Subject: Digital dial indicator for bench and fixture gauging

Hello,

We sell measuring tools to machine shops and need a digital dial indicator with a plunger. Users hold it in a stand or fixture, zero it on a reference face and read the difference on the work. We expect to take 50,000 a year.

It must measure 12.7 mm in steps of 0.001 mm, with no more than 0.010 mm error over the range. It must keep its zero when someone lets the plunger snap back. Contact force should stay between 0.5 and 1.5 N over the whole travel, with the point down, level or up. Users must be able to lift the plunger without touching the point.

Existing stands clamp an 8 mm h6 stem and need at least 15 mm of it free. Contact points are the standard M2.5 × 0.45 type, with studs up to 5 mm long. To fit our customers' fixtures, the gauge may be at most 140 mm long, 65 mm wide and 31 mm deep, and weigh at most 120 g.

It will work at 0 to 40 °C among coolant splash and grinding dust, and may be stored at −10 to 60 °C; we want IP54. It will be knocked. Held by its stem, it should survive 100 N sideways on the case, 50 N sideways on the point and 150 N pushing the plunger against its inner stop. Re-zeroing afterwards is acceptable.

We need units, power and zero keys that click within 0.6 mm, so that a press hardly disturbs the gauge. One common cell should last 4,000 hours switched on, and be changed without tools.

We understand that you assemble and calibrate in house, have a general machine shop, and buy from the usual suppliers of castings, forgings, sintered and moulded parts, rubber, pressings, springs, glass, electronics, heat treatment and finishes.

Regards,
Product manager, measuring tools

**Design reasoning**

**What the gauge has to survive and resolve**

The hard demands are a 0.010 mm error, 4,000 hours on one cell, and a slim case that takes knocks through an 8 mm stem. The load cases are 150 N along the spindle at the inner stop, 50 N sideways at the ball, and 100 N sideways at the far edge of the case.

**Reading a micrometre on a coin cell**

1. **Capacitive encoder.** An optical reader would also resolve the step, but a lamp drawing only 1 mA empties a 220 mAh cell in 220 hours. A rack and gears would put backlash into the reading. I use an unwired FR4 scale facing electrodes on the board's rear, with a 3 mm period. The pattern repeats every 3 mm, so the firmware must keep track of the period when the spindle snaps back.

2. **Scale beside the spindle, on a 1:1 carrier.** The scale is 21 mm long and travels 13 mm, so the electrode row needs 34 mm. The frame's guide seats leave 37 mm between them.

3. **Two guides far apart.** The scale's face is 4.85 mm from the spindle's axis, so tilt becomes error. Spindle play is at most 0.038 mm. One long bush within the 30.8 mm stem would allow ±0.038 / 30.8 × 4.85 = ±0.006 mm. A bush at the stem's nose and a guide at the far end of the case span 92.3 mm, which cuts this to ±0.002 mm.

4. **Air gap set by a foil.** The gap is 0.15 mm. Casting, board and glue tolerances would use it up, so the scale is bonded with its own board screwed down over a 0.15 mm foil. The 0.2 mm glue line takes up the scatter, and the foil comes out through the open back.

**Keeping the spindle straight, sprung and stopped**

5. **Anti-twist pin.** A 2 mm pin on the carrier runs in a 2.1 mm slot about 15.8 mm from the axis. Free twist is 0.1 / 15.8 rad, or 0.36°. The return spring pulls at a slant of 9 to 14° and holds the pin against the slot's front side, so this play stays out of the reading.

6. **Extension spring beside the spindle.** A coil round the spindle has no room, because the carrier closes right up to the upper guide. The spring has 0.25 mm wire, 27 coils and 12 mm free length, for about 0.049 N/mm. Stretched to 24.7 mm it gives 0.62 N, or about 0.6 N along the spindle. At 37.4 mm it gives 1.25 N, or 1.24 N along the spindle.

7. **Stops.** The carrier meets the upper guide after 13.0 mm, while the contact point is still 2.2 mm from the stem. The contact area is about 2.5 mm², so 150 N gives 60 MPa; the cast carrier yields at about 160 MPa. A cone-point set screw in a dimple locks the carrier; its cone is 2.0 mm across at the spindle's surface, so shear is 150 / 3.14 = 48 MPa, where a hardened screw takes several hundred. Outward, a rubber ring under the top stop lands on the guide.

8. **Lifting cap.** The spindle passes out of the far end of the case and carries a ribbed cap. A fixed sleeve covers the guide below it. The 0.3 mm seam lets the rubber land before the cap does.

**A metal core with a plastic face**

9. **Cast aluminium frame.** A 100 N push at the far edge puts 100 × 51 = 5,100 N·mm on the stem's seat, which is 7 mm in diameter and bears over 6.6 mm. Peak pressure is 6 × 5,100 / (7 × 6.6²) = 100 MPa. An all-ABS case would yield at about 40 MPa; A380, at about 160 MPa, holds. Zinc would also hold, at 2.4 times the frame's mass.

10. **Stem and spindle in hardened 420 stainless steel.** The stem's weakest section is 7.02 mm outside and 4.8 mm inside: 5,470 N·mm / 26.5 mm³ = 206 MPa. The spindle, with 50 N at 21.2 mm from the bush, sees 1,060 / 8.8 = 121 MPa. Hardened 420 yields above 1,000 MPa, which also covers the notch at the stem's sharp shoulder. Both guides are phosphor bronze.

11. **Light presses plus retaining compound.** Interference is at most 0.02 mm, to spare the cast seats. At 60 °C the aluminium loosens on the stem by 7 × 40 × 11.5×10⁻⁶ = 0.0032 mm, less than its smallest press of 0.005 mm. The compound carries the 150 N, which pulls both the upper guide and the stem out of their seats, at about 1 MPa; such compounds hold over 10 MPa.

**Cell, display and keys in front of the board**

12. **Side drawer.** A lid in the back would open the spindle's space to chips at each cell change. A drawer between board and display keeps the board between its opening and the encoder. A CR2032 slides in under the glass. Barbs hold the acetal drawer on its gasket, and its front has a nick at each end for a fingernail.

13. **Keys.** Each silicone key presses a 0.2 mm tact switch through a hard acetal core. An all-rubber key, even at 70 Shore A, would give a little over 0.4 mm and click just past 0.6 mm. Harder rubber would preload the switch too much, and a lighter switch would be held down just as easily. Over the core only a 0.8 mm skin is squashed. At 50 Shore A, or about 2.5 MPa, the switch's 3.9 N on the round core's 5.5 mm² takes 0.8 × 3.9 / (5.5 × 2.5) = 0.23 mm. The softer rubber also eases the lips' push on the switch.

14. **Seals.** A 1 mm O-ring is squeezed into a 0.75 mm gap between frame and shell. Foam seals the cover and drawer, lips in collars seal the keys, and the lens is bonded. A bellows on the spindle would add a varying force to a narrow force band, so the spindle has only its close guides. Each guide must get a wiper. Its seat has to be worked out, as the bush fills the stem's nose and the rubber ring lands on the upper guide's end. Its drag has to be measured, as it counts as friction in the force band.

**How the pieces are made at 50,000 a year**

- Frame and carrier: die-cast A380, with draft. The frame's board face, O-ring step and dowel holes are machined, and its two seats reamed in line. The carrier's table stays as cast.
- Shell, sleeve and cap in ABS, drawer, guide plate and key cores in acetal: injection moulded, with draft and cored thick places. Slides form the shell's drawer slot and the guide plate's slot.
- Stem and spindle: turned, hardened and ground. Bush and upper guide: turned, with bore and seat cut in one chucking.
- Contact point, top stop and anchor pins: cold headed, with rolled threads and knurls.
- Back cover: stamped 1 mm aluminium, dished as far as its screw heads stand. Cell contacts: stamped phosphor bronze, nickel plated.
- Lens, foam gaskets and display pad: die-cut, so flat. Keys: compression moulded.
- Board and scale: etched FR4, with all the board's parts on its front.
- Bought: display glass, connector strip, cell, switches, ball, O-rings, dowels, guide pin and screws. The return spring is coiled to drawing.

**Order of assembly**

1. Press stem and upper guide into the frame with compound; bond the bush in line with them. Fit dowels, spring pin and guide plate.
2. Put the carrier in with its pin in the slot, pass the spindle through, tighten the set screw and hook on the spring. Lay the scale on wet glue with the foil on top.
3. Fit sleeve, rubber ring, top stop, cap and contact point.
4. Solder switches and contacts to the board. Lay keys, their cores, glass and connector strip in the shell and screw the board down. Fit lens and drawer gasket.
5. While the scale's glue is still wet, screw the front to the frame over the O-ring and dowels. When the glue has set, draw the foil out.
6. Fit gasket and back cover, then the drawer with its cell. Calibrate.

**Check against the brief**

| Target | Verdict |
|---|---|
| 12.7 mm range | Met: 13.0 mm between stops |
| 0.001 mm step, 0.010 mm error | To be tested; tilt takes about ±0.002 mm |
| Zero kept after snap-back | To be tested with the firmware, whose reading rate has to be worked out first: at about 1.1 m/s the spindle passes a period in under 3 ms |
| 0.5 to 1.5 N | Not shown level: 0.52 to 1.32 N, but the 0.02 N to spare rests on a guess of about 0.08 N of friction. Missed point up: the spindle group, about 21 g, and friction leave about 0.3 N at first and 0.5 N after about 4 mm. Point down, friction brings the last half millimetre to 1.5 N or just over |
| Lifting without touching the point | Met by the cap |
| 8 mm h6 stem, 15 mm free | Met: 18 mm |
| M2.5 points, 5 mm studs | Met: threaded to 7 mm deep |
| 140 × 65 × 31 mm | Met: 126.3 × 58 × 28 mm, over cap, keys and screw heads |
| 120 g | Met by estimate: about 100 g |
| 0 to 40 °C, stored at −10 to 60 °C | The stem's press holds by the sum above; display and electronics to be tested, and the ABS sleeve and cap, which need glue if their 0.06 mm grip creeps at 60 °C |
| IP54 | Missed at the spindle, which carries liquid in if stroked wet; other seals to be tested |
| 150, 100 and 50 N | To be tested: the stem, its seat, the spindle and the inner stop hold by the stresses above, but without help from its shoulder the contact point's stud would see 50 × 6 / 0.73 = 410 MPa, and soft 304 yields at about 215 MPa. Its tightening or a stronger steel must be worked out before release, and so must the shell's screws |
| Click within 0.6 mm | Met by estimate: 0.2 mm in the switch and 0.23 mm in the rubber make 0.43 mm. To be tested: that the lips don't hold the switches closed |
| 4,000 hours | To be tested: 220 mAh / 0.045 mA = 4,900 hours |
| Cell change without tools | Not shown: the drawer has nicks for fingernails, but its two barbs may hold with 30 to 40 N. Their backs must slope less steeply or their arms be thinner, and the pull then be tested |

A stronger spring would cure the force with the point up but pass 1.5 N with it down. Weight and friction leave the spring 0.79 to 1.21 N, for which an extension spring would have to start 0.79 × 12.7 / 0.42 = 24 mm stretched and end 49 mm long, the full width of the frame's inside. A leg spring, wound up in place, must replace it; its room and its hold on the guide pin have to be worked out, and the two wipers' drag together must stay well under 0.42 / 2 = 0.21 N.

The model that follows still has the present spring and bare guides. It can't be released until both are changed, because each misses something you asked for, nor until the drawer's barbs, the contact point's stud and the shell's screws are settled as the table says.

design.py (build123d, millimetres) builds the pieces and their assembly, and ends with product, the parts list, where each made piece names the folder of its shop programs. Its other words: bodies: what moves as one, the first standing still; joins: how the copies of a body hold; joints: a tree, each at 0 in the pose drawn; holds_by: the pair that keeps a setting, or hand, or load; stops: copies that meet at the end of a range; followers: pushed along until they touch; springs: their two ends; order: each copy with the way it comes from, and how far; show: about six seconds of the product at work; stands: false if it is held, hung or bolted down; mounted: what a wall, door or bench holds; comes_out: pulls right out; bends: pressed aside as the other moves; limbs: a latch, tab or flap that bends as part of its piece; yearly: how many are made in a year; spec: the ratings, loads, sizes and flows of such a product; tolerances: datums, sizes and fits that matter, by piece. Part 1 of 2:

FILE: design.py
"""Digital dial indicator, 12.7 x 0.001 mm, with a capacitive encoder and a CR2032 cell in a drawer."""
from math import atan2, cos, degrees, dist, radians, sin, tan

from build123d import *

# The gauge's own axes: x along the spindle toward the cap, y toward the drawer, z from the back to the face.

# Housing
CASE_R = 29
FACE_Z = 25
CROWN_R, CROWN_DROP = 27.3, 0.4
SEAM_Z, SEAM_GAP = 12, 0.2
AXIS_Z = 10
BOSS_D, BOSS_END = 10.5, 29.8  # round the spindle, half on the shell and half on the frame
BLEND_D, BLEND_X, BLEND_R = 14, 27.8, 3
TONGUE_W = 15
THROAT_D = 8.3  # inside the bosses
SCALLOP_R, SCALLOP_DEPTH, SCALLOP_TILT = 4.5, 0.5, 4.5
SCALLOP_STARTS, SCALLOP_PITCH, SCALLOP_COUNT = (143, 308), 21, 5
DRAFT, CAST_DRAFT, FINE_DRAFT = 1, 2, 0.6

# Face
WINDOW_X, WINDOW_W, WINDOW_L = 2, 18, 39
LENS_W, LENS_R, LENS_SIDE_R, LENS_T = 28, 26.8, 120, 0.5
BADGE_X0, BADGE_X1, BADGE_R, BADGE_H = 16.7, 25.2, 17, 0.2
ROUND_KEY_D, ROUND_KEY_X, ROUND_KEY_Y = 4.6, -14.5, 16
POWER_KEY_L, POWER_KEY_W, POWER_KEY_X = 8.6, 4.8, -18
KEY_TOP_Z, KEY_PLAY = 26.4, 0.15
KEYPAD_H, KEYPAD_R = 0.3, 26.5
KEYPAD_EDGE = [(-12.6, 0), (-13.5, 2.4), (-15.7, 7.3), (-14.1, 11.6), (-11.9, 14), (-11.5, 17.3), (-14.3, 19.4), (-19.5, 19)]
KEY_SPOTS = [(ROUND_KEY_X, ROUND_KEY_Y), (POWER_KEY_X, 0), (ROUND_KEY_X, -ROUND_KEY_Y)]

# Inside of the shell
ROOM_R, CEILING_Z, RIB_T = 26.45, 23.2, 1.2
CASE_SCREW_X, CASE_SCREW_Y = 19.5, 12.3
BOARD_SCREW_X, BOARD_SCREW_Y, BOARD_SCREW_HOLE = 21.2, 7.5, 2
GLASS_W, GLASS_L, GLASS_T, GLASS_LEDGE = 20, 41, 1.5, 3
STRIP_W, STRIP_H = 2.8, 7.3
PAD_T, PAD_L, PAD_H, PAD_Y = 4, 8, 8, -2.5
KEY_FLANGE, KEY_WEB, KEY_LIP, KEY_PRELOAD = 1.3, 0.5, 0.5, 0.25
KEY_FOOT_INSET = 0.3
KEY_CORE_INSET, KEY_SKIN = 0.9, 0.8  # a hard core under a skin of rubber, so the switch clicks while the key still stands proud
COLLAR_T, COLLAR_H, COLLAR_GRIP = 1.1, 1.5, 0.1  # round each key's lip, which so stays sealed while the key is down
SWITCH_L, SWITCH_W, SWITCH_H, KEY_TRAVEL = 4.2, 3.2, 2.5, 0.2

# Drawer and cell
RECESS_ANGLE, RECESS_R, RECESS_Z0, RECESS_Z1 = 49, 27.4, 13.5, 22
DRAWER_FRONT_W = 35
NICK_X, NICK_R = 16.2, 28.1  # a fingernail hooks under each end of the front
DRAWER_PLAY, SIDE_PLAY = 0.2, 0.05  # the draft adds 0.07 to the play at each side
MOUTH_Y, MOUTH_ANGLE, ROOF_RIB_X = 23.7, 35, 2
CELL_D, CELL_T, CELL_Y, CELL_Z = 20, 3.2, 12.5, 17  # IEC 60086 CR2032
TRAY_W, TRAY_T, TRAY_SLOT, NECK_T, FLANK_L = 22.2, 0.8, 8, 1.5, 9.2
NOSE_GUIDE_Y, NOSE_GUIDE_L = 8, 6
CATCH_Y, CATCH_ROOT, ARM_T, ARM_TIP_Y = 20.7, 25.3, 0.9, 19.1
BARB, BARB_ANGLE, BARB_Y = 0.55, 60, 20.95  # shut, the barbs' backs still press on the guides, and hold the drawer on its gasket
LID_SEAL_T, LID_SEAL_ROOM, LID_SEAL_ANGLE, LID_WINDOW_ANGLE, LID_RELIEF_W = 0.8, 0.5, 31, 26.5, 29.5
LID_SEAL_WEB = 1.5
CONTACT_T, CONTACT_R, CONTACT_HOLE = 0.3, 0.6, 1.5
PLUS_W, MINUS_W, CONTACT_Y = 6, 4, 7.5

# Frame and back
BACK_Z, FRAME_WALL, SPIGOT_R, BORE_R = 1.8, 2, 26.3, 24.6
SEAT_D, SEAT_X0, SEAT_X1, SEAT_W = 7, 18.5, 25.7, 11
LUG_Z, CASE_LUG_Z, LUG_W, LAND_D = 7.5, 6.5, 5.6, 3.4
SEAL_R, SEAL_FLOOR_Z, SEAL_CORD = 25.65, 13.6, 1  # the step for the O-ring between frame and shell
COVER_D, COVER_T, COVER_DISH_D, COVER_DISH_H = 56, 1, 32, 1.6
COVER_SCREW_R, COVER_SCREW_ANGLES = 23.5, (60, 120, 240, 300)
GASKET_T, GASKET_WEB, GASKET_HOLE = 1.2, 3, 3.6
PLATE_SCREW_X, PLATE_SCREW_Y = 4.5, -22
PLATE_Y, PLATE_L, PLATE_T, PLATE_TOP_Z, PLATE_SLOT = -15, 22, 1.6, 13.5, 2.1
DOWEL_D, DOWEL_L, DOWEL_DEPTH, DOWEL_HOLE, DOWEL_SLOT = 2.5, 6, 6, 2.55, 3  # two dowels set the board on the frame
M2_CORE, M2_DEPTH, M2_DRILL_DEPTH, M2_CLEAR = 1.6, 4.8, 6, 2.4

# Spindle group
STROKE = 13  # 12.7 measured, with some overtravel
SPINDLE_D = 4.47
BORE_D, RELIEF_D = 4.5, 4.8
SEAT_PRESS = 0.02  # at the most, so the cast seats are not overstrained; stem and upper guide go in wet with retaining compound
PIN_PRESS, BALL_PRESS = 0.02, 0.06
STEM_D, STEM_END, STEM_NOSE_D, STEM_NOSE_L = 8, -49.3, 6.4, 1.5  # 8 h6, the stem of ISO 463
BUSH_D, BUSH_L, BUSH_PLAY = 6, 8, 0.1
POINT_D, POINT_X, POINT_KNURL_L, POINT_NOSE_L, POINT_TEETH = 5, -64.5, 3.7, 2.6, 24
BALL_D, BALL_X = 2, -70.5
STUD_D, STUD_PITCH, STUD_L = 2.5, 0.45, 4.5  # M2.5, the contact thread of ISO 463
THREAD_DEPTH, DRILL_DEPTH = 7, 9  # 6 of full thread, as ISO 463 asks for contact points with studs up to 5 long
NECK_HOLE_D, NECK_HOLE_DEPTH = 2.6, 0.9  # takes a stud's plain neck, so that its shoulder seats
GUIDE_END, GUIDE_LAND, BUFFER_T = 43, 10, 1
STOP_D, STOP_L = 6.5, 6
GRIP_D, GRIP_RIBS, GRIP_GROOVE = 10.6, 20, 0.4
SLEEVE_SEAT, CAP_SEAT, GRIP_PRESS = 2.8, 4.4, 0.06  # the lengths without draft that grip a knurl, and how tightly
SLEEVE_X, SLEEVE_NECK_D, SLEEVE_NECK_L = 29.9, 9, 0.6
CAP_X, CAP_L, CAP_RIB_L, CAP_END_D = 44.6, 10.2, 8.5, 10
CAP_GAP = 0.3  # a seam wide enough that the buffer always lands before the cap
CAP_HUB_D, CAP_RING_D, CAP_SPOKE = 4, 8, 1
CAP_POCKET = 3

# Encoder
BOARD_R, BOARD_Z, BOARD_T = 26.25, 15, 1  # its edge centres it in the shell and closes the O-ring's groove
SCALE_L, SCALE_W, SCALE_T, AIR_GAP = 21, 13, 0.8, 0.15
# The scale's glue sets with the gauge's own board screwed down on it, over a foil as thick as the air gap, which is then drawn out through the open back
BOND = 0.2  # so it takes up all tolerances of the gap, and the board's bow
RIM_T, RIM_H, RIM_PLAY = 1.2, 0.6, 0.05  # two rims set the scale square
PERIOD, DRIVE_W, PICKUP_Y, PICKUP_W, SINE_H = 3, 6, 5, 2, 5  # electrodes
CARRIER_T, HUB_L, HUB_W, HUB_DEPTH, ARM_W = 1.5, 14, 8.6, 4.2, 4.8
SET_SCREW_D, SET_SCREW_L, SET_SCREW_TIP, SET_SCREW_X = 2.5, 4, 0.65, -3  # cone point of ISO 4027
SET_BOSS_D, SET_BOSS_Z, DIMPLE_DEPTH = 5.6, 4.2, 1
PIN_D, PIN_L, PIN_Y, PIN_ARM_Y = 2, 14, -4, -9
HOOK = (0.5, 13)  # further out than the anchor: the spring pulls at a slant, and holds the guide pin against one side of its slot
ANCHOR_L, ANCHOR_PROUD, ANCHOR_HEAD_D, ANCHOR_HEAD_T = 7, 3.4, 3.2, 0.8
SPRING_D, SPRING_WIRE, SPRING_EYE = 3.2, 0.25, 1.15

# Worked out
BOARD_TOP = BOARD_Z + BOARD_T
SCALE_X = -STROKE / 2
SCALE_Z = BOARD_Z - AIR_GAP - SCALE_T
TABLE_Z = SCALE_Z - BOND
CARRIER_END = SCALE_X + SCALE_L / 2
GUIDE_START = CARRIER_END + STROKE
SPINDLE_END = GUIDE_END + BUFFER_T
GLASS_X0, GLASS_X1 = WINDOW_X - GLASS_W / 2, WINDOW_X + GLASS_W / 2 + GLASS_LEDGE
STRIP_X = GLASS_X1 - STRIP_W / 2
TRAY_Z0, TRAY_Z1 = CELL_Z - TRAY_T, CELL_Z + CELL_T
ROOF_Z, GUIDE_X = TRAY_Z1 + DRAWER_PLAY, TRAY_W / 2 + SIDE_PLAY
LID_SEAL_Z, LID_WINDOW_Z = (BOARD_TOP - LID_SEAL_WEB, ROOF_Z + LID_SEAL_WEB), (BOARD_TOP, ROOF_Z)
ANCHOR = (-BOARD_SCREW_X, BOARD_SCREW_Y)
SPRING_L, SPRING_Z = dist(ANCHOR, HOOK) + 2 * SPRING_EYE, LUG_Z - ANCHOR_PROUD / 2
SPRING_SLANT = degrees(atan2(HOOK[1] - ANCHOR[1], HOOK[0] - ANCHOR[0]))
SET_SCREW_CONE = (SET_SCREW_D - SET_SCREW_TIP) / 2
SET_SCREW_Z = AXIS_Z - SPINDLE_D / 2 + DIMPLE_DEPTH - SET_SCREW_TIP / 2 - SET_SCREW_L
CASE_SCREWS = [(i * CASE_SCREW_X, k * CASE_SCREW_Y) for i in (1, -1) for k in (1, -1)]
BOARD_SCREWS = [(i * BOARD_SCREW_X, k * BOARD_SCREW_Y) for i in (1, -1) for k in (1, -1)]
COVER_SCREWS = [(COVER_SCREW_R * cos(radians(a)), COVER_SCREW_R * sin(radians(a))) for a in COVER_SCREW_ANGLES]
DOWELS = COVER_SCREWS[1:3]  # in the other ends of the same bosses
PLATE_SCREWS = [(i * PLATE_SCREW_X, PLATE_SCREW_Y) for i in (1, -1)]
LOW, HIGH = (Align.CENTER, Align.CENTER, Align.MIN), (Align.CENTER, Align.CENTER, Align.MAX)

# Middle lines (y, z) of the two cell contacts, from the soldered foot to the tip
FOOT_Z = BOARD_TOP + CONTACT_T / 2
PLUS_LINE = [(-4.5, FOOT_Z), (0.5, FOOT_Z), (0.5, TRAY_Z1 + 0.55), (CONTACT_Y, TRAY_Z1 + CONTACT_T / 2), (11, TRAY_Z1 + 1.15)]
MINUS_LINE = [(20, FOOT_Z), (16.5, FOOT_Z), (CONTACT_Y, CELL_Z - CONTACT_T / 2), (6, CELL_Z - 0.6)]


def lean(height, angle):
    return height * tan(radians(angle))


def turned(*profile, mode=Mode.ADD):
    """Revolves a profile of (r, z) points about z, in the part being built."""
    with BuildSketch(Plane.XZ, mode=Mode.PRIVATE) as section:
        Polygon(*profile, align=None)
    revolve(Plane.XZ * section.sketch_local, Axis.Z, mode=mode)


def radial_slots(spots, width, length=8):
    """A boss at each spot with its tie to the wall, as a sketch of its own."""
    with BuildSketch() as slots:
        for spot in map(Vector, spots):
            SlotCenterPoint(spot + spot.normalized() * length / 2, spot, width)
    return slots.sketch


def tongue(play=0.0):
    """The shell's wall reaches down to the spindle's axis at both ends of it."""
    with BuildPart() as wedge:
        with BuildSketch(Plane.YZ):
            with Locations((0, AXIS_Z - play)):
                Trapezoid(TONGUE_W + 2 * play, 8, 95, align=(Align.CENTER, Align.MIN))
        extrude(amount=60, both=True)
    return wedge.part


def half_bosses(side):
    """The front (1) or rear (-1) halves of the bosses round the spindle, blended into the case."""
    with BuildPart() as bosses:
        with BuildSketch(Plane.XY.offset(AXIS_Z)):
            Rectangle(2 * BOSS_END, 2 * BOSS_D)
        extrude(amount=side * BOSS_D, taper=DRAFT)
        with BuildSketch(Plane.XY.offset(AXIS_Z)):
            with BuildLine():
                Polyline((BLEND_X, BLEND_D / 2), (0, BLEND_D / 2), (0, 0), (BOSS_END, 0), (BOSS_END, BOSS_D / 2))
                RadiusArc((BOSS_END, BOSS_D / 2), (BLEND_X, BLEND_D / 2), BLEND_R)
            make_face()
            mirror(about=Plane.YZ)
        revolve(axis=Axis((0, 0, AXIS_Z), (1, 0, 0)), mode=Mode.INTERSECT)
    return bosses.part


def key_outlines(margin):
    with BuildSketch() as outlines:
        with Locations(*KEY_SPOTS[::2]):
            Circle(ROUND_KEY_D / 2 + margin)
        with Locations(KEY_SPOTS[1]):
            SlotOverall(POWER_KEY_L + 2 * margin, POWER_KEY_W + 2 * margin)
    return outlines.sketch


def lens_outline(play=0.0):
    with BuildSketch() as outline:
        Circle(LENS_R + play)
        for side in (1, -1):
            with Locations((WINDOW_X + side * (LENS_W / 2 - LENS_SIDE_R), 0)):
                Circle(LENS_SIDE_R + play, mode=Mode.INTERSECT)
        fillet([v for v in outline.vertices() if abs(v.Y) > 10], 3 + play)
    return outline.sketch


def drawer_opening():
    """The recess for the drawer's front, with room for a fingernail at each end, and the flared slot behind it."""
    with BuildPart() as opening:
        with BuildSketch(Plane.XY.offset(RECESS_Z0)):
            Polygon((0, 0), (lean(60, RECESS_ANGLE), 60), (-lean(60, RECESS_ANGLE), 60), align=None)
            Circle(RECESS_R, mode=Mode.SUBTRACT)
        extrude(amount=RECESS_Z1 - RECESS_Z0)
        with BuildSketch(Plane.XY.offset(BOARD_TOP)), Locations((0, MOUTH_Y)):
            Trapezoid(2 * (GUIDE_X + lean(6, MOUTH_ANGLE)), 6, 90 + MOUTH_ANGLE, align=(Align.CENTER, Align.MIN))
        extrude(amount=ROOF_Z - BOARD_TOP)
    return opening.part


def shell_room():
    with BuildPart() as room:
        with BuildSketch(Plane.XY.offset(AXIS_Z)):
            Circle(ROOM_R)
        extrude(amount=CEILING_Z - AXIS_Z, taper=FINE_DRAFT)
        fillet(room.edges().filter_by(GeomType.CIRCLE).sort_by(Axis.Z)[-1], 0.6)
        turned((0, AXIS_Z), (ROOM_R + 0.35, AXIS_Z), (ROOM_R + 0.3, SEAM_Z + 0.1), (ROOM_R - 0.1, SEAM_Z + 1.3), (0, SEAM_Z + 1.3))  # leads the O-ring in
    return room.part


def make_shell():
    rim_z = FACE_Z - CROWN_DROP
    rim_r = CASE_R - lean(rim_z - SEAM_Z, DRAFT)
    skirt, bosses, room, opening, recess = tongue(), half_bosses(1), shell_room(), drawer_opening(), lens_outline(0.1)
    case_ties, board_ties = radial_slots(CASE_SCREWS, 1.3, 4), radial_slots(BOARD_SCREWS, 1.3, 4)
    key_holes, collar_ties = key_outlines(KEY_PLAY), radial_slots(KEY_SPOTS[::2], 4, 4.5)
    collars = key_outlines(KEY_FLANGE - COLLAR_GRIP + COLLAR_T) + collar_ties - key_outlines(KEY_FLANGE - COLLAR_GRIP)
    with BuildPart() as under_seam:
        Cylinder(BOSS_END + 1, SEAM_Z, align=LOW)
        add(skirt, mode=Mode.SUBTRACT)
    with BuildPart() as keypad:  # raised round the keys, fading toward the rim
        with BuildSketch(Plane.XY.offset(FACE_Z)):
            with BuildLine():
                edge = Spline(*[(x, -y) for x, y in KEYPAD_EDGE[:0:-1]], *KEYPAD_EDGE)
                ThreePointArc(edge @ 1, (-CROWN_R, 0), edge @ 0)
            make_face()
        extrude(amount=KEYPAD_H)
        with Locations((0, 0, FACE_Z)):
            Cone(KEYPAD_R, KEYPAD_R - 2.5, KEYPAD_H, align=LOW, mode=Mode.INTERSECT)
    with BuildPart() as shell:
        with BuildSketch(Plane.XZ):
            with BuildLine():
                Polyline((rim_r, rim_z), (CASE_R + lean(SEAM_Z - AXIS_Z, DRAFT), AXIS_Z), (0, AXIS_Z), (0, FACE_Z), (CROWN_R, FACE_Z))
                TangentArc((CROWN_R, FACE_Z), (rim_r, rim_z), tangent=(1, 0))
            make_face()
        revolve(axis=Axis.Z)
        add(bosses)
        add([room, under_seam.part], mode=Mode.SUBTRACT)
        with Locations((0, 0, AXIS_Z)):
            Cylinder(THROAT_D / 2, 2 * BOSS_END, rotation=(0, 90, 0), mode=Mode.SUBTRACT)
        for start in SCALLOP_STARTS:
            with Locations((0, 0, rim_z)), PolarLocations(rim_r + SCALLOP_R - SCALLOP_DEPTH, SCALLOP_COUNT, start, SCALLOP_COUNT * SCALLOP_PITCH):
                Cylinder(SCALLOP_R, 20, rotation=(0, -SCALLOP_TILT, 0), mode=Mode.SUBTRACT)
        add(keypad.part)
        with BuildSketch(Plane.XY.offset(FACE_Z)) as badge:
            with Locations((BADGE_X1 - BADGE_R, 0)):
                Circle(BADGE_R)
            Rectangle(2 * BADGE_X0, 2 * CASE_R, mode=Mode.SUBTRACT)
            fillet(badge.vertices().group_by(Axis.X)[0], 1)
        extrude(amount=BADGE_H)
        with BuildSketch(Plane.XY.offset(FACE_Z)):
            add(recess)
        extrude(amount=-LENS_T, mode=Mode.SUBTRACT)
        with BuildSketch(Plane.XY.offset(CEILING_Z)):
            with Locations((WINDOW_X, 0)):
                RectangleRounded(WINDOW_W, WINDOW_L, 0.5)
            add(key_holes)
        extrude(amount=3, mode=Mode.SUBTRACT)
        with BuildSketch(Plane.XY.offset(CEILING_Z)):
            add(collars)
        extrude(amount=-COLLAR_H, taper=FINE_DRAFT)
        # Pocket for the display
        with BuildSketch(Plane.XY.offset(CEILING_Z)) as pocket:
            with Locations(((GLASS_X0 + GLASS_X1) / 2, 0)):
                RectangleRounded(GLASS_X1 - GLASS_X0 + 0.4 + 2 * RIB_T, GLASS_L + 0.4 + 2 * RIB_T, RIB_T)
                Rectangle(GLASS_X1 - GLASS_X0 + 0.4, GLASS_L + 0.4, mode=Mode.SUBTRACT)
        extrude(amount=-GLASS_T - 0.5, taper=FINE_DRAFT)
        # Walls round the connector strip, two guides whose ends catch the drawer's barbs, and one for its nose
        with BuildSketch(Plane.XY.offset(CEILING_Z)):
            add(pocket.sketch_local)
            Rectangle(2 * GUIDE_X, 2 * CASE_R, mode=Mode.SUBTRACT)
            with Locations((0, CATCH_Y)), GridLocations(2 * GUIDE_X + RIB_T, 0, 2, 1):
                Rectangle(RIB_T, 3.6, align=(Align.CENTER, Align.MIN))
            with Locations((-GUIDE_X - RIB_T / 2, NOSE_GUIDE_Y)):
                SlotOverall(NOSE_GUIDE_L, RIB_T, rotation=90)
        extrude(amount=TRAY_Z0 + 0.3 - CEILING_Z, taper=FINE_DRAFT)
        # Ribs that carry the slot's roof inward over the cell, and keep it down in its tray
        with BuildSketch(Plane.XY.offset(CEILING_Z)), Locations((0, CATCH_Y)), GridLocations(2 * ROOF_RIB_X, 0, 2, 1):
            Rectangle(1, ROOM_R - CATCH_Y, align=(Align.CENTER, Align.MIN))
        extrude(amount=ROOF_Z - CEILING_Z, taper=FINE_DRAFT)
        # Screw bosses, on which the board lies
        for spots, ties, boss_d, pilot_d in ((CASE_SCREWS, case_ties, 4.7, 1.8), (BOARD_SCREWS, board_ties, 3.7, 1.4)):
            with BuildSketch(Plane.XY.offset(CEILING_Z)):
                add(ties)
                with Locations(*spots):
                    Circle(boss_d / 2)
            extrude(amount=BOARD_TOP - CEILING_Z, taper=FINE_DRAFT)
            with BuildSketch(Plane.XY.offset(BOARD_TOP)), Locations(*spots):
                Circle(pilot_d / 2)
            extrude(amount=CEILING_Z - BOARD_TOP, taper=FINE_DRAFT, mode=Mode.SUBTRACT)
        add(opening, mode=Mode.SUBTRACT)
    return shell.part


def make_lens():
    outline = lens_outline()
    with BuildPart() as lens:
        with BuildSketch():
            add(outline)
        extrude(amount=LENS_T)
    return lens.part

def throat(length=BOSS_END - SEAT_X1):
    """Room for the stem's or the upper guide's shoulder, up to its seat"""
    with BuildPart() as room:
        with BuildSketch(Plane.YZ.offset(SEAT_X1)):
            with Locations((0, AXIS_Z + 4)):
                SlotCenterToCenter(8, THROAT_D, rotation=90)
        extrude(amount=length, taper=-DRAFT)
    return room.part


def head_pocket():
    """Room for a board screw's head over the spring's anchor"""
    with BuildPart() as room:
        with BuildSketch(Plane.XY.offset(BOARD_Z - 2.5)):
            SlotCenterPoint(Vector(ANCHOR) + (1.5, 0), ANCHOR, 4)
        extrude(amount=4, taper=-2 * CAST_DRAFT)
    return room.part

def frame_casting(stock=0.0):
    top, shoulder = BOARD_Z + stock, SEAM_Z - SEAM_GAP
    back_r = CASE_R - lean(shoulder - BACK_Z, CAST_DRAFT)
    spigot = [(SPIGOT_R, shoulder - 2), (SPIGOT_R - lean(top - shoulder + 2, DRAFT), top)]
    lugs, case_lugs, bosses = (radial_slots(spots, LUG_W) for spots in (PLATE_SCREWS, CASE_SCREWS, COVER_SCREWS))
    notch, rear_bosses, seat_room, pocket = tongue(SEAM_GAP), half_bosses(-1), throat(), head_pocket()
    with BuildPart() as envelope:
        turned((0, BACK_Z), (back_r, BACK_Z), (CASE_R, shoulder), (0, shoulder))
        fillet(envelope.edges().filter_by(GeomType.CIRCLE).sort_by(Axis.Z)[0], 0.5)
        add(rear_bosses)
        add(notch, mode=Mode.SUBTRACT)
        turned((0, shoulder - 2), *spigot, (0, top))
    with BuildPart() as frame:
        Cylinder(BOSS_END + 1, top, align=LOW)
        turned((0, 0), (back_r - FRAME_WALL + 0.2, 0), (back_r - FRAME_WALL, LUG_Z - 0.5), (BORE_R + 0.2, LUG_Z + 1.5), (BORE_R, top), (0, top), mode=Mode.SUBTRACT)
        # Seats of the stem and the upper guide, screw lugs and the spring's anchor
        with BuildSketch(Plane.XY.offset(top)), GridLocations(2 * SEAT_X0 + 10, 0, 2, 1):
            Rectangle(10, SEAT_W)
        seats = extrude(amount=AXIS_Z - BOSS_D / 2 - top, taper=CAST_DRAFT, mode=Mode.PRIVATE)
        for seat in seats.solids():
            add(seat.fillet(4.5, seat.edges().filter_by(Axis.X).group_by(Axis.Z)[0]))
        with BuildSketch(Plane.XY.offset(top)):
            add(lugs)
            with Locations((ANCHOR[0] - 1.5, ANCHOR[1])):
                Rectangle(8, 8)
        extrude(amount=LUG_Z - top, taper=CAST_DRAFT)
        for outline, z in ((case_lugs, CASE_LUG_Z), (bosses, BACK_Z)):
            with BuildSketch(Plane.XY.offset(top)):
                add(outline)
            extrude(amount=z - top, taper=CAST_DRAFT)
        add(envelope.part, mode=Mode.INTERSECT)
        with BuildSketch(Plane.XY.offset(BACK_Z)), Locations(*COVER_SCREWS):  # lands that set the gasket's squeeze
            Circle(LAND_D / 2)
        extrude(amount=COVER_T - BACK_Z, taper=CAST_DRAFT)
        add([seat_room, seat_room.mirror(Plane.YZ), pocket], mode=Mode.SUBTRACT)
        with BuildSketch(Plane.XY.offset(top)), Locations(*CASE_SCREWS):
            Circle(1.25)
        extrude(amount=CASE_LUG_Z - top, taper=-CAST_DRAFT, mode=Mode.SUBTRACT)
    return frame.part


def make_frame():
    casting = frame_casting()
    with BuildPart() as frame:
        add(casting)
        with Locations((0, 0, AXIS_Z)):
            Cylinder(SEAT_D / 2, 2 * BOSS_END, rotation=(0, 90, 0), mode=Mode.SUBTRACT)
        turned((SEAL_R, SEAL_FLOOR_Z), (CASE_R, SEAL_FLOOR_Z), (CASE_R, BOARD_Z), (SEAL_R, BOARD_Z), mode=Mode.SUBTRACT)
        with Locations(ANCHOR):
            Hole(PIN_D / 2, BOARD_Z)
        with Locations((0, 0, BOARD_Z)), Locations(*DOWELS):
            Hole((DOWEL_D - PIN_PRESS) / 2, DOWEL_DEPTH)
        for spots, z, depth in ((COVER_SCREWS, COVER_T, M2_DRILL_DEPTH), (PLATE_SCREWS, LUG_Z, BOARD_Z)):  # M2
            with Locations(*[Location((x, y, z), (180, 0, 0)) for x, y in spots]):
                CounterBoreHole(M2_CORE / 2, 1, M2_DEPTH, depth)
    return frame.part


def make_back_cover():
    """Dished outward as far as the screw heads stand"""
    r, t, h = COVER_DISH_D / 2, COVER_T, COVER_DISH_H
    with BuildPart() as cover:
        turned((0, h), (r, h), (r + h, 0), (COVER_D / 2, 0), (COVER_D / 2, t), (r + h, t), (r, t + h), (0, t + h))
        with Locations(*COVER_SCREWS):
            Hole(M2_CLEAR / 2)
    return cover.part


def make_gasket():
    """Between frame and back cover"""
    bosses = radial_slots(COVER_SCREWS, GASKET_HOLE + 2 * GASKET_WEB)
    with BuildPart() as gasket:
        with BuildSketch():
            Circle(COVER_D / 2)
            Circle(COVER_D / 2 - GASKET_WEB, mode=Mode.SUBTRACT)
            add(bosses)
            Circle(COVER_D / 2, mode=Mode.INTERSECT)
            with Locations(*COVER_SCREWS):
                Circle(GASKET_HOLE / 2, mode=Mode.SUBTRACT)
        extrude(amount=GASKET_T)
    return gasket.part


def make_stem():
    """From its nose at z = 0."""
    shoulder, length = -SEAT_X1 - STEM_END, -SEAT_X0 - STEM_END
    r, seat = STEM_D / 2, (SEAT_D + SEAT_PRESS) / 2
    with BuildPart() as stem:
        turned((BUSH_D / 2, 0), (STEM_NOSE_D / 2, 0), (r, STEM_NOSE_L), (r, shoulder), (seat, shoulder), (seat, length - 0.6), (seat - 0.25, length),
               (RELIEF_D / 2, length), (RELIEF_D / 2, BUSH_L), (BUSH_D / 2, BUSH_L))
    return stem.part


def make_bush():
    """The spindle's lower bearing, bonded on a mandrel in line with the upper guide"""
    with BuildPart() as bush:
        Cylinder((BUSH_D - BUSH_PLAY) / 2, BUSH_L, align=LOW)
        chamfer(bush.edges().filter_by(GeomType.CIRCLE), 0.3)
        Hole(BORE_D / 2)
    return bush.part


def make_upper_guide():
    """From its inner end, the spindle's inward stop, at z = 0"""
    shoulder, collar, length = SEAT_X1 - GUIDE_START, SLEEVE_X - GUIDE_START, GUIDE_END - GUIDE_START
    with BuildPart() as guide:
        Cylinder((SEAT_D + SEAT_PRESS) / 2, length, align=LOW)
        chamfer(guide.edges().filter_by(GeomType.CIRCLE), 0.3)
        with Locations((0, 0, shoulder)):
            Cylinder(STEM_D / 2, collar - shoulder, align=LOW)
        Hole(BORE_D / 2)
        Cylinder(RELIEF_D / 2, length - GUIDE_LAND, align=LOW, mode=Mode.SUBTRACT)
    return guide.part


def make_spindle():
    """From the contact point's seat at z = 0, tapped at both ends."""
    length = SPINDLE_END - POINT_X
    with BuildPart() as spindle:
        Cylinder(SPINDLE_D / 2, length, align=LOW)
        chamfer(spindle.edges().filter_by(GeomType.CIRCLE), 0.3)
        with Locations(Plane((0, 0, 0), z_dir=(0, 0, -1)), Plane.XY.offset(length)):
            CounterBoreHole((STUD_D - STUD_PITCH) / 2, STUD_D / 2, THREAD_DEPTH, DRILL_DEPTH)
            Hole(NECK_HOLE_D / 2, NECK_HOLE_DEPTH)
        with Locations(Plane.YZ.offset(SPINDLE_D / 2)), Locations((0, SET_SCREW_X - POINT_X)):  # the set screw's cone locks in this dimple
            Cone(0, DIMPLE_DEPTH, DIMPLE_DEPTH, align=HIGH, mode=Mode.SUBTRACT)
    return spindle.part


def make_contact_point():
    """From its shoulder at z = 0 toward the ball."""
    r, nose, ball = POINT_D / 2, POINT_KNURL_L + POINT_NOSE_L, POINT_X - BALL_X
    with BuildPart() as point:
        with BuildSketch(Plane.XZ):
            with BuildLine():
                Polyline((r - 0.1, POINT_KNURL_L), (r, POINT_KNURL_L - 0.2), (r, 0.2), (r - 0.2, 0), (STUD_D / 2, 0), (STUD_D / 2, -STUD_L), (0, -STUD_L), (0, nose), (1.3, nose))
                RadiusArc((1.3, nose), (r - 0.1, POINT_KNURL_L), POINT_D)
            make_face()
        revolve(axis=Axis.Z)
        with Locations((0, 0, ball - BALL_D / 2)):
            Cylinder((BALL_D - BALL_PRESS) / 2, BALL_D, align=LOW, mode=Mode.SUBTRACT)
        with PolarLocations(r, POINT_TEETH):
            Box(0.25, 0.25, POINT_KNURL_L, rotation=(0, 0, 45), align=LOW, mode=Mode.SUBTRACT)
    return point.part


def make_top_stop():
    """A knurled head on an M2.5 stud, from its shoulder at z = 0"""
    with BuildPart() as stop:
        Cylinder(STOP_D / 2, STOP_L, align=LOW)
        chamfer(stop.edges().filter_by(GeomType.CIRCLE), 0.3)
        Cylinder(STUD_D / 2, STUD_L, align=HIGH)
    return stop.part


def grip_section():
    with BuildSketch() as section:
        Circle(GRIP_D / 2)
        with PolarLocations(GRIP_D / 2, GRIP_RIBS, 180 / GRIP_RIBS):
            Rectangle(GRIP_GROOVE, GRIP_GROOVE, rotation=45, mode=Mode.SUBTRACT)
    return section.sketch


def make_sleeve():
    """From the seam at z = 0 toward the housing."""
    length, section = CAP_X - CAP_GAP - SLEEVE_X, grip_section()
    with BuildPart() as sleeve:
        extrude(section, length - SLEEVE_NECK_L, taper=FINE_DRAFT)
        Cylinder(SLEEVE_NECK_D / 2, length, align=LOW)
        Hole((SEAT_D + SEAT_PRESS - GRIP_PRESS) / 2)
        Cone(SEAT_D / 2 + 0.17, SEAT_D / 2 + 0.05, length - SLEEVE_SEAT, align=LOW, mode=Mode.SUBTRACT)
    return sleeve.part


def make_cap():
    """From the seam at z = 0 to the cored end."""
    depth, section = SPINDLE_END + STOP_L - CAP_X, grip_section()
    with BuildPart() as cap:
        extrude(section, CAP_RIB_L, taper=FINE_DRAFT)
        with Locations((0, 0, CAP_RIB_L)):
            Cylinder(CAP_END_D / 2, CAP_L - CAP_RIB_L, align=LOW)
        fillet(cap.edges().filter_by(GeomType.CIRCLE).sort_by(Axis.Z)[-1], 0.6)
        with BuildSketch(Plane.XY.offset(CAP_L)):
            Circle(CAP_RING_D / 2)
            Circle(CAP_HUB_D / 2, mode=Mode.SUBTRACT)
            with PolarLocations(0, 2, -15, 180):
                Rectangle(CAP_END_D, CAP_SPOKE, mode=Mode.SUBTRACT)
        extrude(amount=-CAP_POCKET, mode=Mode.SUBTRACT)
        Cylinder((STOP_D - GRIP_PRESS) / 2, depth, align=LOW, mode=Mode.SUBTRACT)
        Cone(STOP_D / 2 + 0.1, STOP_D / 2 + 0.03, depth - CAP_SEAT, align=LOW, mode=Mode.SUBTRACT)
        Cone(1.1, 0.9, CAP_L - 1.4, align=LOW, mode=Mode.SUBTRACT)  # cores the hub
    return cap.part


def carrier_casting():
    """A rimmed table for the scale on a hub, with arms for the guide pin and the spring"""
    table, seat = Plane.XY.offset(TABLE_Z), SCALE_W + 2 * RIM_PLAY
    with BuildPart() as carrier:
        with BuildSketch(table), Locations((SCALE_X, 0)):
            RectangleRounded(SCALE_L, seat + 2 * RIM_T, 1)
        extrude(amount=-CARRIER_T)
        with BuildSketch(table), Locations((SCALE_X, 0)):
            RectangleRounded(SCALE_L, seat + 2 * RIM_T, 1)
            Rectangle(SCALE_L, seat, mode=Mode.SUBTRACT)
        extrude(amount=RIM_H)
        with BuildSketch(table), Locations((CARRIER_END - HUB_L / 2, 0)):
            RectangleRounded(HUB_L, HUB_W, 1)
        extrude(amount=AXIS_Z - HUB_DEPTH - TABLE_Z, taper=CAST_DRAFT)
        with BuildSketch(table), Locations((SET_SCREW_X, 0)):
            Circle(SET_BOSS_D / 2)
        extrude(amount=SET_BOSS_Z - TABLE_Z, taper=CAST_DRAFT)
        with BuildSketch(table):
            with Locations((SCALE_X, PIN_ARM_Y)):
                RectangleRounded(ARM_W, -PIN_ARM_Y, 0.8, align=(Align.CENTER, Align.MIN))
            SlotCenterPoint((HOOK[0], (HOOK[1] + ARM_W) / 2), HOOK, ARM_W)
        extrude(amount=LUG_Z - TABLE_Z, taper=CAST_DRAFT)
    return carrier.part


def make_carrier():
    casting = carrier_casting()
    with BuildPart() as carrier:
        add(casting)
        with Locations((0, 0, AXIS_Z)):
            Cylinder(BORE_D / 2, 2 * SCALE_L, rotation=(0, 90, 0), mode=Mode.SUBTRACT)
        with Locations((SET_SCREW_X, 0)):
            Cylinder(SET_SCREW_D / 2, AXIS_Z, align=LOW, mode=Mode.SUBTRACT)
        with Locations(HOOK):
            Hole(PIN_D / 2, SCALE_Z)
        with BuildSketch(Plane.XZ), Locations((SCALE_X, AXIS_Z)):
            Circle((PIN_D - PIN_PRESS) / 2)
        extrude(amount=-PIN_ARM_Y, mode=Mode.SUBTRACT)
    return carrier.part


def make_anchor_pin():
    """From under its head at z = 0"""
    with BuildPart() as pin:
        Cylinder((PIN_D + PIN_PRESS) / 2, ANCHOR_L, align=HIGH)
        chamfer(pin.edges().filter_by(GeomType.CIRCLE).sort_by(Axis.Z)[0], 0.3)
        Cylinder(ANCHOR_HEAD_D / 2, ANCHOR_HEAD_T, align=LOW)
        fillet(pin.edges().filter_by(GeomType.CIRCLE).sort_by(Axis.Z)[-1], 0.3)
    return pin.part


def guide_slot():
    with BuildSketch(Plane.XZ) as slot:
        with Locations((0, AXIS_Z + (PIN_D - PLATE_SLOT) / 2)):  # the pin runs on the front side
            SlotCenterToCenter(STROKE + 1, PLATE_SLOT)
    return slot.sketch


def make_guide_plate():
    """An angle whose slot keeps the guide pin, and so the scale, from turning"""
    foot, slot = LUG_Z - PLATE_T, guide_slot()
    with BuildPart() as plate:
        with BuildSketch(Plane.XY.offset(foot)):
            with Locations((0, PLATE_Y)):
                Rectangle(PLATE_L, PLATE_T, align=(Align.CENTER, Align.MAX))
                RectangleRounded(2 * PLATE_SCREW_X + 5, PLATE_Y - PLATE_SCREW_Y + 2.6, 2.4, align=(Align.CENTER, Align.MAX))
                Rectangle(2 * PLATE_SCREW_X + 5, 4, align=(Align.CENTER, Align.MAX))
            with Locations(*PLATE_SCREWS):
                Circle(M2_CLEAR / 2, mode=Mode.SUBTRACT)
        extrude(amount=PLATE_T)
        with BuildSketch(Plane.XY.offset(LUG_Z)), Locations((0, PLATE_Y)):
            Rectangle(PLATE_L, PLATE_T, align=(Align.CENTER, Align.MAX))
        extrude(amount=PLATE_TOP_Z - LUG_Z, taper=FINE_DRAFT)
        extrude(slot, CASE_R, mode=Mode.SUBTRACT)
    return plate.part


def make_spring():
    """With a hook round an anchor pin at each end"""
    with BuildPart() as spring:
        Cylinder(SPRING_D / 2, SPRING_L, align=LOW)
        Hole(SPRING_D / 2 - SPRING_WIRE)
        with Locations((0, 0, SPRING_EYE), (0, 0, SPRING_L - SPRING_EYE)):
            Cylinder((PIN_D + PIN_PRESS) / 2, SPRING_D, rotation=(90, 0, 0), mode=Mode.SUBTRACT)
    return spring.part


def make_scale():
    """Carries the encoder's moving pattern"""
    with BuildPart() as plate:
        Box(SCALE_L, SCALE_W, SCALE_T, align=LOW)
    return plate.part


def make_board():
    """Its rear lies on the frame and reads the scale"""
    with BuildPart() as board:
        Cylinder(BOARD_R, BOARD_T, align=LOW)
        with Locations(*CASE_SCREWS):
            Hole(M2_CLEAR / 2)
        with Locations(*BOARD_SCREWS):
            Hole(BOARD_SCREW_HOLE / 2)
        with BuildSketch():
            with Locations(DOWELS[0]):
                SlotOverall(DOWEL_SLOT, DOWEL_HOLE, rotation=90)
            with Locations(DOWELS[1]):
                Circle(DOWEL_HOLE / 2)
        extrude(amount=BOARD_T, mode=Mode.SUBTRACT)
    return board.part


def key_core(outline):
    """From the switch's top at z = 0 to the skin of its key."""
    with BuildPart() as core:
        with BuildSketch():
            add(outline)
        extrude(amount=KEY_TOP_Z - KEY_SKIN - BOARD_TOP - SWITCH_H, taper=FINE_DRAFT)
    return core.part


def make_round_core():
    return key_core(Circle(ROUND_KEY_D / 2 - KEY_CORE_INSET))


def make_power_core():
    return key_core(SlotOverall(POWER_KEY_L - 2 * KEY_CORE_INSET, POWER_KEY_W - 2 * KEY_CORE_INSET))


def key(outline, core):
    """From the switch's top at z = 0."""
    ceiling = CEILING_Z - BOARD_TOP - SWITCH_H
    web = Plane.XY.offset(ceiling - KEY_WEB)
    with BuildPart() as body:
        with BuildSketch(web):
            add(outline)
        extrude(amount=KEY_TOP_Z - CEILING_Z + KEY_WEB)
        fillet(body.edges().group_by(Axis.Z)[-1], 0.7)
        with BuildSketch(web):
            offset(outline, KEY_FLANGE)
        extrude(amount=-KEY_WEB)
        with BuildSketch(web):
            offset(outline, KEY_FLANGE)
            offset(outline, KEY_FLANGE - KEY_LIP, mode=Mode.SUBTRACT)
        extrude(amount=KEY_WEB + KEY_PRELOAD)
        with BuildSketch():
            offset(outline, -KEY_FOOT_INSET)
        extrude(amount=ceiling - 2 * KEY_WEB)
        add(core, mode=Mode.SUBTRACT)
    return body.part


def make_round_key():
    return key(Circle(ROUND_KEY_D / 2), make_round_core())


def make_power_key():
    return key(SlotOverall(POWER_KEY_L, POWER_KEY_W), make_power_core())


def make_drawer():
    x, inner, neck = TRAY_W / 2, TRAY_SLOT / 2, TRAY_SLOT / 2 + NECK_T
    flank, reach, crest = FLANK_L / 2, FLANK_L / 2 + x - neck, BARB_Y - lean(BARB, 90 - BARB_ANGLE)
    prong = [(inner, CASE_R), (inner, CELL_Y - reach), (neck, CELL_Y - reach), (x, CELL_Y - flank), (x, CELL_Y + flank), (neck, CELL_Y + reach), (neck, CASE_R)]
    arm = [(x - ARM_T, CASE_R), (x - ARM_T, ARM_TIP_Y), (x - 0.1, ARM_TIP_Y), (x + BARB, crest - 0.3), (x + BARB, crest), (x, BARB_Y), (x, CASE_R)]
    with BuildSketch() as relief:  # room for the gasket, between the two ends that stop the drawer
        Circle(RECESS_R + LID_SEAL_ROOM)
        Rectangle(LID_RELIEF_W, 2 * CASE_R, mode=Mode.INTERSECT)
    with BuildSketch() as nicks:
        Circle(NICK_R)
        Rectangle(2 * NICK_X, 2 * CASE_R, mode=Mode.SUBTRACT)
    with BuildSketch(Plane.XY.offset(TRAY_Z0)) as section:
        Circle(CASE_R - 0.05)
        Circle(RECESS_R, mode=Mode.SUBTRACT)
        Rectangle(DRAWER_FRONT_W, 2 * CASE_R, align=(Align.CENTER, Align.MIN), mode=Mode.INTERSECT)
        add([relief.sketch, nicks.sketch], mode=Mode.SUBTRACT)
    with BuildPart() as front:  # drafted both ways from the tray's underside
        extrude(section.sketch, TRAY_Z0 - RECESS_Z0 - 0.1, taper=FINE_DRAFT)
        mirror(about=Plane.XY.offset(TRAY_Z0), mode=Mode.REPLACE)
        extrude(section.sketch, RECESS_Z1 - 0.1 - TRAY_Z0, taper=FINE_DRAFT)
    with BuildPart() as drawer:
        # A rib behind the front, the tray with straight flanks, forked for the contacts, and two arms with barbs
        with BuildSketch(Plane.XY.offset(TRAY_Z0)):
            Rectangle(TRAY_W - 2 * ARM_T - 1.6, CASE_R, align=(Align.CENTER, Align.MIN))
            Circle(RECESS_R - 0.4, mode=Mode.SUBTRACT)
            for outline in (prong, arm):
                Polygon(*outline, align=None)
                Polygon(*[(-x, y) for x, y in reversed(outline)], align=None)
            Circle(CASE_R - 0.4, mode=Mode.INTERSECT)
        extrude(amount=TRAY_Z1 - TRAY_Z0, taper=FINE_DRAFT)
        with BuildSketch(Plane.XY.offset(CELL_Z)), Locations((0, CELL_Y)):
            Circle(CELL_D / 2 + 0.1)
        extrude(amount=CELL_T, taper=-FINE_DRAFT, mode=Mode.SUBTRACT)
        add(front.part)
    return drawer.part

def make_drawer_gasket():
    """A foam frame round the drawer's slot, on the floor of the recess"""
    with BuildPart() as gasket:
        for angle, (z0, z1), mode in ((LID_SEAL_ANGLE, LID_SEAL_Z, Mode.ADD), (LID_WINDOW_ANGLE, LID_WINDOW_Z, Mode.SUBTRACT)):
            with BuildSketch(Plane.XZ.rotated((0, 0, 90 - angle))), Locations((RECESS_R, z0)):
                Rectangle(LID_SEAL_T, z1 - z0, align=Align.MIN)
            revolve(axis=Axis.Z, revolution_arc=2 * angle, mode=mode)
    return gasket.part


def contact(line, width):
    """A bent strip with a hole in its foot that the solder keys into."""
    with BuildPart() as strip:
        with BuildSketch(Plane.YZ):
            with BuildLine():
                FilletPolyline(*line, radius=CONTACT_R + CONTACT_T / 2)
            trace(line_width=CONTACT_T)
        extrude(amount=width / 2, both=True)
        with Locations((0, (line[0][0] + line[1][0]) / 2, FOOT_Z)):
            Cylinder(CONTACT_HOLE / 2, 1, mode=Mode.SUBTRACT)
    return strip.part

def make_plus_contact():
    return contact(PLUS_LINE, PLUS_W)


def make_minus_contact():
    return contact(MINUS_LINE, MINUS_W)


def make_display_pad():
    """Cut flat, and stood on edge under the glass"""
    with BuildPart() as pad:
        with BuildSketch():
            RectangleRounded(PAD_H, PAD_L, 0.5)
        extrude(amount=PAD_T)
    return pad.part


# Bought parts
def make_display():
    with BuildPart() as display:
        with Locations((WINDOW_X, 0)):
            Box(GLASS_W, GLASS_L, GLASS_T, align=HIGH)
        with Locations((GLASS_X1 - GLASS_LEDGE / 2, 0)):
            Box(GLASS_LEDGE, GLASS_L, GLASS_T / 2, align=HIGH)
    return display.part


def make_strip():
    return Box(STRIP_W, GLASS_L, STRIP_H)


def make_cell():
    """The minus face stands proud of the plus can."""
    with BuildPart() as cell:
        Cylinder(CELL_D / 2, CELL_T, align=LOW)
        chamfer(cell.edges().filter_by(GeomType.CIRCLE).sort_by(Axis.Z)[0], 0.4)
    return cell.part


def make_switch():
    with BuildPart() as switch:
        Box(SWITCH_W, SWITCH_L, SWITCH_H - 0.6, align=LOW)
        with Locations((0, 0, 1)):
            Cylinder(1.15, SWITCH_H, align=LOW, mode=Mode.SUBTRACT)
    return switch.part


def make_plunger():
    return Cylinder(1.1, SWITCH_H - 1 - KEY_TRAVEL, align=HIGH)


def make_screw(d, length, head_d, head_h, point=0.0):
    """Pan head with a cross recess; a thread-forming screw has a point."""
    with BuildPart() as screw:
        Cylinder(head_d / 2, head_h, align=LOW)
        fillet(screw.edges().filter_by(GeomType.CIRCLE).sort_by(Axis.Z)[-1], head_h / 2)
        turned((0, 0), (d / 2, 0), (d / 2, (point or 0.24) - length), (0.2 if point else d / 2 - 0.24, -length), (0, -length))
        with Locations((0, 0, head_h)), PolarLocations(0, 2, 0, 180):
            Box(d, d / 4, 0.6 * head_h, align=HIGH, mode=Mode.SUBTRACT)
    return screw.part


def make_set_screw():
    with BuildPart() as screw:
        Cylinder(SET_SCREW_D / 2, SET_SCREW_L, align=HIGH)
        chamfer(screw.edges().filter_by(GeomType.CIRCLE).sort_by(Axis.Z)[0], SET_SCREW_CONE)
        with BuildSketch():
            RegularPolygon(0.65, 6, major_radius=False)
        extrude(amount=-1.2, mode=Mode.SUBTRACT)
    return screw.part


POSE = Pos(0, 0, CASE_R) * Rot(90, 0, 0)


def on(x=0.0, y=0.0, z=0.0):
    return POSE * Pos(x, y, z)


def from_back(x, y, z):
    return on(x, y, z) * Rot(180, 0, 0)


def along(x, way=1):
    return on(x, 0, AXIS_Z) * Rot(0, 90 * way, 0)


def at(x, y, z):
    return list(on(x, y, z).position)


def on_spring(length):
    return on(*ANCHOR, SPRING_Z) * Rot(0, 0, SPRING_SLANT) * Pos(length - SPRING_EYE, 0, 0)


# Seals, pad, connector strip, key lips and the drawer's barbs are drawn at their free size, into what squeezes them
if __name__ == "__main__":
    round_key, round_core, anchor_pin, switch, plunger = make_round_key(), make_round_core(), make_anchor_pin(), make_switch(), make_plunger()
    m2_screw, case_screw, board_screw = make_screw(2, 5, 4, 1.6), make_screw(2.2, 16, 4.2, 1.8, 1.8), make_screw(1.7, 6, 3.2, 1.4, 1.4)
    assembly = Compound(children=[
        on() * make_frame(),  # Frame-1
        on() * make_shell(),  # Shell-1
        on(z=FACE_Z - LENS_T) * make_lens(),  # Lens-1
        from_back(0, 0, COVER_T) * make_back_cover(),  # Back cover-1
        on(z=BACK_Z - GASKET_T) * make_gasket(),  # Gasket-1
        on(z=BOARD_Z - SEAL_CORD / 2) * Torus(SEAL_R + 0.4 * SEAL_CORD, SEAL_CORD / 2),  # Case seal-1
        on() * make_drawer_gasket(),  # Drawer gasket-1
        along(STEM_END) * make_stem(),  # Stem-1
        along(STEM_END) * make_bush(),  # Bush-1
        along(GUIDE_START) * make_upper_guide(),  # Upper guide-1
        along(CAP_X - CAP_GAP, -1) * make_sleeve(),  # Sleeve-1
        along(POINT_X) * make_spindle(),  # Spindle-1
        along(POINT_X, -1) * make_contact_point(),  # Contact point-1
        along(BALL_X) * Sphere(BALL_D / 2),  # Ball-1
        along(GUIDE_END + BUFFER_T / 2) * Torus((BORE_D + BUFFER_T) / 2, BUFFER_T / 2),  # Buffer-1
        along(SPINDLE_END) * make_top_stop(),  # Top stop-1
        along(CAP_X) * make_cap(),  # Lifting cap-1
        on() * make_carrier(),  # Carrier-1
        from_back(SET_SCREW_X, 0, SET_SCREW_Z) * make_set_screw(),  # Set screw, thread lock-1
        on(SCALE_X, PIN_Y, AXIS_Z) * Rot(90, 0, 0) * Cylinder(PIN_D / 2, PIN_L, align=LOW),  # Guide pin-1
        on(SCALE_X, 0, SCALE_Z) * make_scale(),  # Scale-1
        on() * make_guide_plate(),  # Guide plate-1
        *[from_back(*spot, LUG_Z - ANCHOR_PROUD) * anchor_pin for spot in (ANCHOR, HOOK)],  # Anchor pin
        on_spring(0) * Rot(0, 90, 90) * make_spring(),  # Spring-1
        *[on(*spot, BOARD_TOP - DOWEL_L) * Cylinder(DOWEL_D / 2, DOWEL_L, align=LOW) for spot in DOWELS],  # Dowel
        on(z=BOARD_Z) * make_board(),  # Board-1
        *[on(*spot, BOARD_TOP) * switch for spot in KEY_SPOTS],  # Switch
        *[on(*spot, BOARD_TOP + SWITCH_H) * plunger for spot in KEY_SPOTS],  # Switch plunger
        *[on(*spot, BOARD_TOP + SWITCH_H) * round_key for spot in KEY_SPOTS[::2]],  # Round key
        on(*KEY_SPOTS[1], BOARD_TOP + SWITCH_H) * make_power_key(),  # Power key-1
        *[on(*spot, BOARD_TOP + SWITCH_H) * round_core for spot in KEY_SPOTS[::2]],  # Round core
        on(*KEY_SPOTS[1], BOARD_TOP + SWITCH_H) * make_power_core(),  # Power core-1
        on(z=CEILING_Z) * make_display(),  # Display-1
        on(STRIP_X, 0, (BOARD_TOP + CEILING_Z - GLASS_T / 2) / 2) * make_strip(),  # Connector strip-1
        on(GLASS_X0, PAD_Y, (BOARD_TOP + CEILING_Z - GLASS_T) / 2) * Rot(0, 90, 0) * make_display_pad(),  # Display pad-1
        on() * make_plus_contact(),  # Plus contact-1
        on() * make_minus_contact(),  # Minus contact-1
        on() * make_drawer(),  # Drawer-1
        on(0, CELL_Y, CELL_Z) * make_cell(),  # Cell-1
        *[from_back(*spot, BOARD_Z) * board_screw for spot in BOARD_SCREWS],  # Board screw
        *[from_back(*spot, CASE_LUG_Z) * case_screw for spot in CASE_SCREWS],  # Case screw
        *[from_back(*spot, LUG_Z - PLATE_T) * m2_screw for spot in PLATE_SCREWS],  # Plate screw
        *[from_back(*spot, 0) * m2_screw for spot in COVER_SCREWS],  # Cover screw
    ])

CAPWARD, STEMWARD, FRONT, BACK, UP, DOWN = [1, 0, 0], [-1, 0, 0], [0, -1, 0], [0, 1, 0], [0, 0, 1], [0, 0, -1]
KEYS = {"units": ("Round key-1", 1), "power": ("Power key-1", 2), "zero": ("Round key-2", 3)}
CATCHES = {"upper catch": 1, "lower catch": -1}
CATCH_X, CATCH_HALF = (TRAY_W - ARM_T + BARB) / 2, (ARM_T + BARB) / 2 + 0.05
TACT_SWITCH = "tact switch SMD 4.2 x 3.2 x 2.5, 3.9 N, 0.2 travel"


def made(folder, material, finish, **more):
    return {"folder": folder, "material": material, "finish": finish, **more}


def m2_5(male, start, end):
    return {"male": male, "d": STUD_D, "pitch": STUD_PITCH, "from": [0, 0, start], "to": [0, 0, end]}


def copies(name, count):
    return [f"{name}-{n + 1}" for n in range(count)]


def put(names, way, travel):
    return {"put": [names] if isinstance(names, str) else names, "from": way, "travel": travel}


product = {
    "name": "Digital dial indicator",
    "yearly": 50000,
    "pieces": {
        "Frame": made("frame", "aluminium A380", "#202229 paint"),
        "Shell": made("shell", "ABS", "#1b1c24 plastic"),
        "Lens": made("lens", "PC", "clear"),
        "Back cover": made("back_cover", "aluminium 5052-H32", "black anodised aluminium"),
        "Gasket": made("gasket", "foam", "#202020 foam"),
        "Drawer gasket": made("drawer_gasket", "foam", "#202020 foam"),
        "Stem": made("stem", "stainless steel 420", "stainless steel"),
        "Bush": made("bush", "phosphor bronze", "bronze"),
        "Upper guide": made("upper_guide", "phosphor bronze", "bronze"),
        "Sleeve": made("sleeve", "ABS", "#1b1c24 plastic"),
        "Spindle": made("spindle", "stainless steel 420", "stainless steel",
                        threads=[m2_5(False, NECK_HOLE_DEPTH, THREAD_DEPTH), m2_5(False, SPINDLE_END - POINT_X - NECK_HOLE_DEPTH, SPINDLE_END - POINT_X - THREAD_DEPTH)]),
        "Contact point": made("contact_point", "stainless steel 304", "stainless steel", threads=[m2_5(True, 0, -STUD_L)]),
        "Top stop": made("top_stop", "brass C260", "brass", threads=[m2_5(True, 0, -STUD_L)]),
        "Lifting cap": made("lifting_cap", "ABS", "#1b1c24 plastic"),
        "Carrier": made("carrier", "aluminium A380", "aluminium"),
        "Scale": made("scale", "FR4", "green"),
        "Guide plate": made("guide_plate", "acetal (POM)", "#f0efe8 plastic"),
        "Anchor pin": made("anchor_pin", "stainless steel 304", "stainless steel"),
        "Spring": made("spring", "stainless steel 304", "stainless steel"),
        "Board": made("board", "FR4", "green"),
        "Round key": made("round_key", "silicone", "#9aa0b0 rubber"),
        "Power key": made("power_key", "silicone", "#f5432f rubber"),
        "Round core": made("round_core", "acetal (POM)", "#f0efe8 plastic"),
        "Power core": made("power_core", "acetal (POM)", "#f0efe8 plastic"),
        "Display pad": made("display_pad", "foam", "#e8a0a8 foam"),
        "Plus contact": made("plus_contact", "phosphor bronze", "nickel", flexible=True),
        "Minus contact": made("minus_contact", "phosphor bronze", "nickel", flexible=True),
        "Drawer": made("drawer", "acetal (POM)", "#1b1c24 plastic"),
        "Ball": {"bought": "BALL 2"},
        "Buffer": {"bought": "ORING 4.5x1"},
